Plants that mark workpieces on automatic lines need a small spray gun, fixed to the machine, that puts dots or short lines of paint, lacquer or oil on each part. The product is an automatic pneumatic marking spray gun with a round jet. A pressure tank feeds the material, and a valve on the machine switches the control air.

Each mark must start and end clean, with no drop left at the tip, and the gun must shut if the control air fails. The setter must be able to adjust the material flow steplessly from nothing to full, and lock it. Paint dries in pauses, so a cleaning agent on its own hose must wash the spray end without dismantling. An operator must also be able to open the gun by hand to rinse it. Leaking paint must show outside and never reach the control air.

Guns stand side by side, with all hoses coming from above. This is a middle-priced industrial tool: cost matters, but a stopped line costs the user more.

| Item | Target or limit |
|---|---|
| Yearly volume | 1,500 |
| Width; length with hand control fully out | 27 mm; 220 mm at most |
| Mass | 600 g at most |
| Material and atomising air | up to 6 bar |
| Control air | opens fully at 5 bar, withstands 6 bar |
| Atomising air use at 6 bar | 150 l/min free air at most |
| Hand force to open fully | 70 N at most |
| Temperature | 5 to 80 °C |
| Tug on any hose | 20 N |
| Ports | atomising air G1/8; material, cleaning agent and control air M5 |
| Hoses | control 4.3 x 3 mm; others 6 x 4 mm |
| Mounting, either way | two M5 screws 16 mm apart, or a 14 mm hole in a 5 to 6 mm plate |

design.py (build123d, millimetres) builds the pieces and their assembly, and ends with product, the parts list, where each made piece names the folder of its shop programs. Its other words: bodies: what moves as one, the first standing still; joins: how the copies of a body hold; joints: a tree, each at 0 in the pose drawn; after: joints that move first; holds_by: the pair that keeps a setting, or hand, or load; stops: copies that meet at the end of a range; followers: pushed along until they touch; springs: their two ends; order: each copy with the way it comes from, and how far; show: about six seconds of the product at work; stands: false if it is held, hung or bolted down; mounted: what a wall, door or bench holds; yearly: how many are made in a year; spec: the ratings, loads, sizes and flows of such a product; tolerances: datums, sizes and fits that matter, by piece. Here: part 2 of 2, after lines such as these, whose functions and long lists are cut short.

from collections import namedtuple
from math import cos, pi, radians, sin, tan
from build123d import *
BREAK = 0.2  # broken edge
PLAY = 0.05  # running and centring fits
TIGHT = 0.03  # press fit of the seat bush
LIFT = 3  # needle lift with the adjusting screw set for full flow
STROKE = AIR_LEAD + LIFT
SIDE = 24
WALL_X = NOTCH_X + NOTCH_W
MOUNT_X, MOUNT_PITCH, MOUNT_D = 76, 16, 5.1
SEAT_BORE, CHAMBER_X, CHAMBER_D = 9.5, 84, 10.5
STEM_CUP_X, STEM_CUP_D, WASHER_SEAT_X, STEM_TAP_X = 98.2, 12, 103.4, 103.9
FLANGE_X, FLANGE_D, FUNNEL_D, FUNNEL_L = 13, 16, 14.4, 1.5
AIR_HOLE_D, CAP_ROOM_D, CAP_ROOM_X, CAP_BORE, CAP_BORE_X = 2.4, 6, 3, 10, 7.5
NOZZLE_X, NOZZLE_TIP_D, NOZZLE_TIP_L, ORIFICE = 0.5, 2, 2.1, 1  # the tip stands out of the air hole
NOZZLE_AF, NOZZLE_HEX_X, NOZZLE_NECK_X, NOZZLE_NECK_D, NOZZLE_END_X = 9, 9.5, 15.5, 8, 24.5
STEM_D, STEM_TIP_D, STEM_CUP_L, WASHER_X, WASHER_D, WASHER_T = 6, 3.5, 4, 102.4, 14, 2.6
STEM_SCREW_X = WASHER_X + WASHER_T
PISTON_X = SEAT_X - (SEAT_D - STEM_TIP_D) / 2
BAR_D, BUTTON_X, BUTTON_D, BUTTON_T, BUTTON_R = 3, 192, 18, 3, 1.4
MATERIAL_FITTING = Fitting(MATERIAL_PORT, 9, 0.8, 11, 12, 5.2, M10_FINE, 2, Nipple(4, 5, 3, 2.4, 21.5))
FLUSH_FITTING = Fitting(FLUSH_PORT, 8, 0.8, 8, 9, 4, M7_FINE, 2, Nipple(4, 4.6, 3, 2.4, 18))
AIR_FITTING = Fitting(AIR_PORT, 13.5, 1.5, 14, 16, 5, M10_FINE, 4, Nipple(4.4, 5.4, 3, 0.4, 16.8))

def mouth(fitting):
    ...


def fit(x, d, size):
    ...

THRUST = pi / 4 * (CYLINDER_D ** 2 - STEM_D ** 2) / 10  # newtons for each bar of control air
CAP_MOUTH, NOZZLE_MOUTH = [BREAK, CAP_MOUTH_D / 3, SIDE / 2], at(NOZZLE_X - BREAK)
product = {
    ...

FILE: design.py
    "tolerances": {
        "Body": {"features": [fit(WALL_X + 2, SEAT_BORE, "H7"), fit(WASHER_X, STEM_CUP_D, "H8")]},
        "Seat bush": {"features": [fit(2, SEAT_BORE + TIGHT, "js6")]},
        "Sealing washer": {"features": [fit(3 * BREAK, STEM_CUP_D - PLAY, "h8")]},
        "Stem screw": {"features": [fit(2, STEM_D, "H7")]},
        "Piston": {"features": [fit(STEM_SCREW_X - PISTON_X, STEM_D - PLAY, "h8")]},
        "Air cap": {"features": [fit(NOZZLE_HEX_X, CAP_BORE, "H8")]},
        "Nozzle": {"features": [fit(FLANGE_X - NOZZLE_X, CAP_BORE - PLAY, "h8")]},
    },
    "stands": False,
    "mounted": ["Body-1"],
    "spec": {
        "size": [BUTTON_X + BUTTON_T, SIDE, None],
        "grams": 500,
        "celsius": [5, 80],
        "mates": [["Body-1", "G1/8"], ["Body-1", "M5"], ["Body-1", f"holes {MOUNT_PITCH}"], ["Spring bush-1", "M14x1"]],
        "loads": [{"in": "Body-1", "bar": 6}, {"joint": "piston", "newtons": round(6 * THRUST)}],
        "work": [{"drive": "piston", "by": "fluid", "out": "needle", "travel": LIFT, "newtons": 5, "rated": round(4 * THRUST)}],
        "flows": [
            {"of": "paint", "bar": 6, "in": mouth(MATERIAL_FITTING), "out": NOZZLE_MOUTH, "open": {"piston": STROKE}, "shut": {"piston": 0}, "bore": 0.8},
            {"of": "air", "bar": 6, "in": mouth(AIR_FITTING), "out": CAP_MOUTH, "open": {"piston": STROKE}, "shut": {"piston": 0}},
            {"of": "solvent", "bar": 6, "in": mouth(FLUSH_FITTING), "out": CAP_MOUTH},
        ],
    },
}
